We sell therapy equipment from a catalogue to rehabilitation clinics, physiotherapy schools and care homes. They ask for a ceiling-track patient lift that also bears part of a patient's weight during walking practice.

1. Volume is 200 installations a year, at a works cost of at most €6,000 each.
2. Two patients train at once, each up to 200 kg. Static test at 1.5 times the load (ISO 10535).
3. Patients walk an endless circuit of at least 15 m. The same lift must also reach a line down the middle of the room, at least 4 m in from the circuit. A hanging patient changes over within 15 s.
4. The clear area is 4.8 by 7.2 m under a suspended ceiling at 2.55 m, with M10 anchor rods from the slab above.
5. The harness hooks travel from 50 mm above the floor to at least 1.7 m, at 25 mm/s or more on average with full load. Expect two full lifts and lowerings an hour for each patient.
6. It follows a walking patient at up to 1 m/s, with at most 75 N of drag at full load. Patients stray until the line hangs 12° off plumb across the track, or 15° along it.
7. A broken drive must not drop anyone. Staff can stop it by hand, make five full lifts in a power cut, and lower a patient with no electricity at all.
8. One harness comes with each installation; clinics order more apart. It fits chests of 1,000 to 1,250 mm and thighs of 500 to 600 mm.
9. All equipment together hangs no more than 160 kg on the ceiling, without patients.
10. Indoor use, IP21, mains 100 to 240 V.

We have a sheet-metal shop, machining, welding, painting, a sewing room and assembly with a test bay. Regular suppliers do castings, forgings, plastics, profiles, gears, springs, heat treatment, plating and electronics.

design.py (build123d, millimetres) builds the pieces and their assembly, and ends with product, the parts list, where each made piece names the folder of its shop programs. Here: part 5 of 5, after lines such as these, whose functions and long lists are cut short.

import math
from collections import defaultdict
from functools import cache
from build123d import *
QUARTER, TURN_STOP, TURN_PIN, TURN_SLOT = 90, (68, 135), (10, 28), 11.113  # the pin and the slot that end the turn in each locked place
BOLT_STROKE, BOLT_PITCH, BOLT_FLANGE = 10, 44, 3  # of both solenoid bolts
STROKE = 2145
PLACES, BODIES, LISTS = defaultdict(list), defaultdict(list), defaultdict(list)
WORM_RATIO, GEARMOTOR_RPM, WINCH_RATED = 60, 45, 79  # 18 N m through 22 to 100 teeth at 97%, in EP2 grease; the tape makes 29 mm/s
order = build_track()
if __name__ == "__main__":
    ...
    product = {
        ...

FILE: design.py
        # Rails: charger 28.4 V 1.5 A -> feed terminals, jumpers and conductor strips -> collectors -> "charge" of each control board, through a bridge
        #        and a fuse of 2 A; the batteries float at 27.5 V.
        #        Hoist 24 V 10 A: two 12 V batteries in series -> "battery" -> fuse 15 A -> "stop" (pull-cord switch) -> relays, transistor and brake.
        #        Logic 5 V 0.1 A: regulator on each control board, ahead of the stop switch. A battery put in backwards blows the fuses through the diodes.
        # Lift motor 24 V 10 A: "motor", relays K1 and K2 reverse it and Q1 ramps it. Brake 24 V 0.25 A: "brake", Q2; it falls in when the cord is pulled.
        # Limits: the upper one, "top" (held shut until the limit plate rises), carries K1's coil current, and the lower one, "end", K2's; either stops the
        #        motor whatever the controller does. Their plugs differ. Inputs: slack tape "slack"; the eyes "eye 1" and "eye 2" warn of the other hoist.
        # Emergency lowering: with the cord pulled right down, "lower" feeds the relays from the battery through a fuse of its own, and pulls K2, the brake
        #        and the motor's return to ground through diodes. It needs no controller, regulator, transistor or main fuse.
        # Handset 5 V: "handset", behind a resettable fuse -> socket -> coiled cord -> key board. Its up and down keys work the winch, and its sideways keys
        #        the turntable: the transmitter on "radio" sends them for as long as they are held. It is fed behind the stop switch, so the red cord stops the
        #        table too. Status lamp 24 V: "lamp", Q5. The patient tows the hoist.
        # Turntable 28.4 V 1.3 A: charger -> "supply" of its own board -> fuse 2 A. From there the power for motor and lock runs through three contacts in series,
        #        whatever the controller does: the receiver's on "radio", which drop 0.1 s after the key or the signal has gone; relay K1, which the trolley sensors
        #        on "left stub", "right stub" and "spur stub" hold in only while all three joints are clear; and the holder's, shut only while its bolt is fully out.
        #        Holder 0.17 A: "holder", Q1, fed ahead of these, and out until the lock is home again. Lock 0.33 A: "lock", Q2. Motor 0.6 A: "motor", bridge U3.
        #        Either handset works the table from anywhere on the track, loaded or empty, and starts it again in mid turn; opposite keys stop it. The lock is
        #        drawn only until the table has left its place (proximity switches 5 V on "loop" and "spur"). The motor creeps onto the stop pin, the bolt drops in,
        #        and its contact ends the move. Without power the table is turned home by hand through the slip clutch, with 27 N at each end of the hoist.
        # Heat: at 10% duty motor and worm lose 18 W on average; the plates spread it, and the closed housing gives it off about 10 K warm.
        "cables": LISTS["cables"],
        "order": order,  # all screws in metal go in with medium thread locker
        "carries": [{"on": [f"Bar-{number}"], "newtons": 1962} for number in (1, 2)],
        "spec": {"grams": 125000, "volts": 24, "watts": 240, "ip": 21,
                 "work": [{"drive": "hoist 2 winch", "by": "motor", "out": "hoist 2 lift", "travel": STROKE, "newtons": 1962, "rated": 1000 * WINCH_RATED}]},
        "show": [
            {"move": {"hoist 1 winch": -420, "hoist 2 winch": 2300, "trolley holder": BOLT_STROKE, "turntable lock": BOLT_STROKE}, "seconds": 2},
            {"move": {"hoist 1 travel": 1200, "hoist 1 rock": -5, "hoist 2 travel": 2600, "hoist 2 swivel": 60, "turntable": QUARTER}, "seconds": 2.5},
            {"move": {"hoist 1 winch": -60, "hoist 1 swivel": 40, "hoist 2 winch": 0, "turntable lock": 0, "trolley holder": 0}, "seconds": 2},
        ],
    }
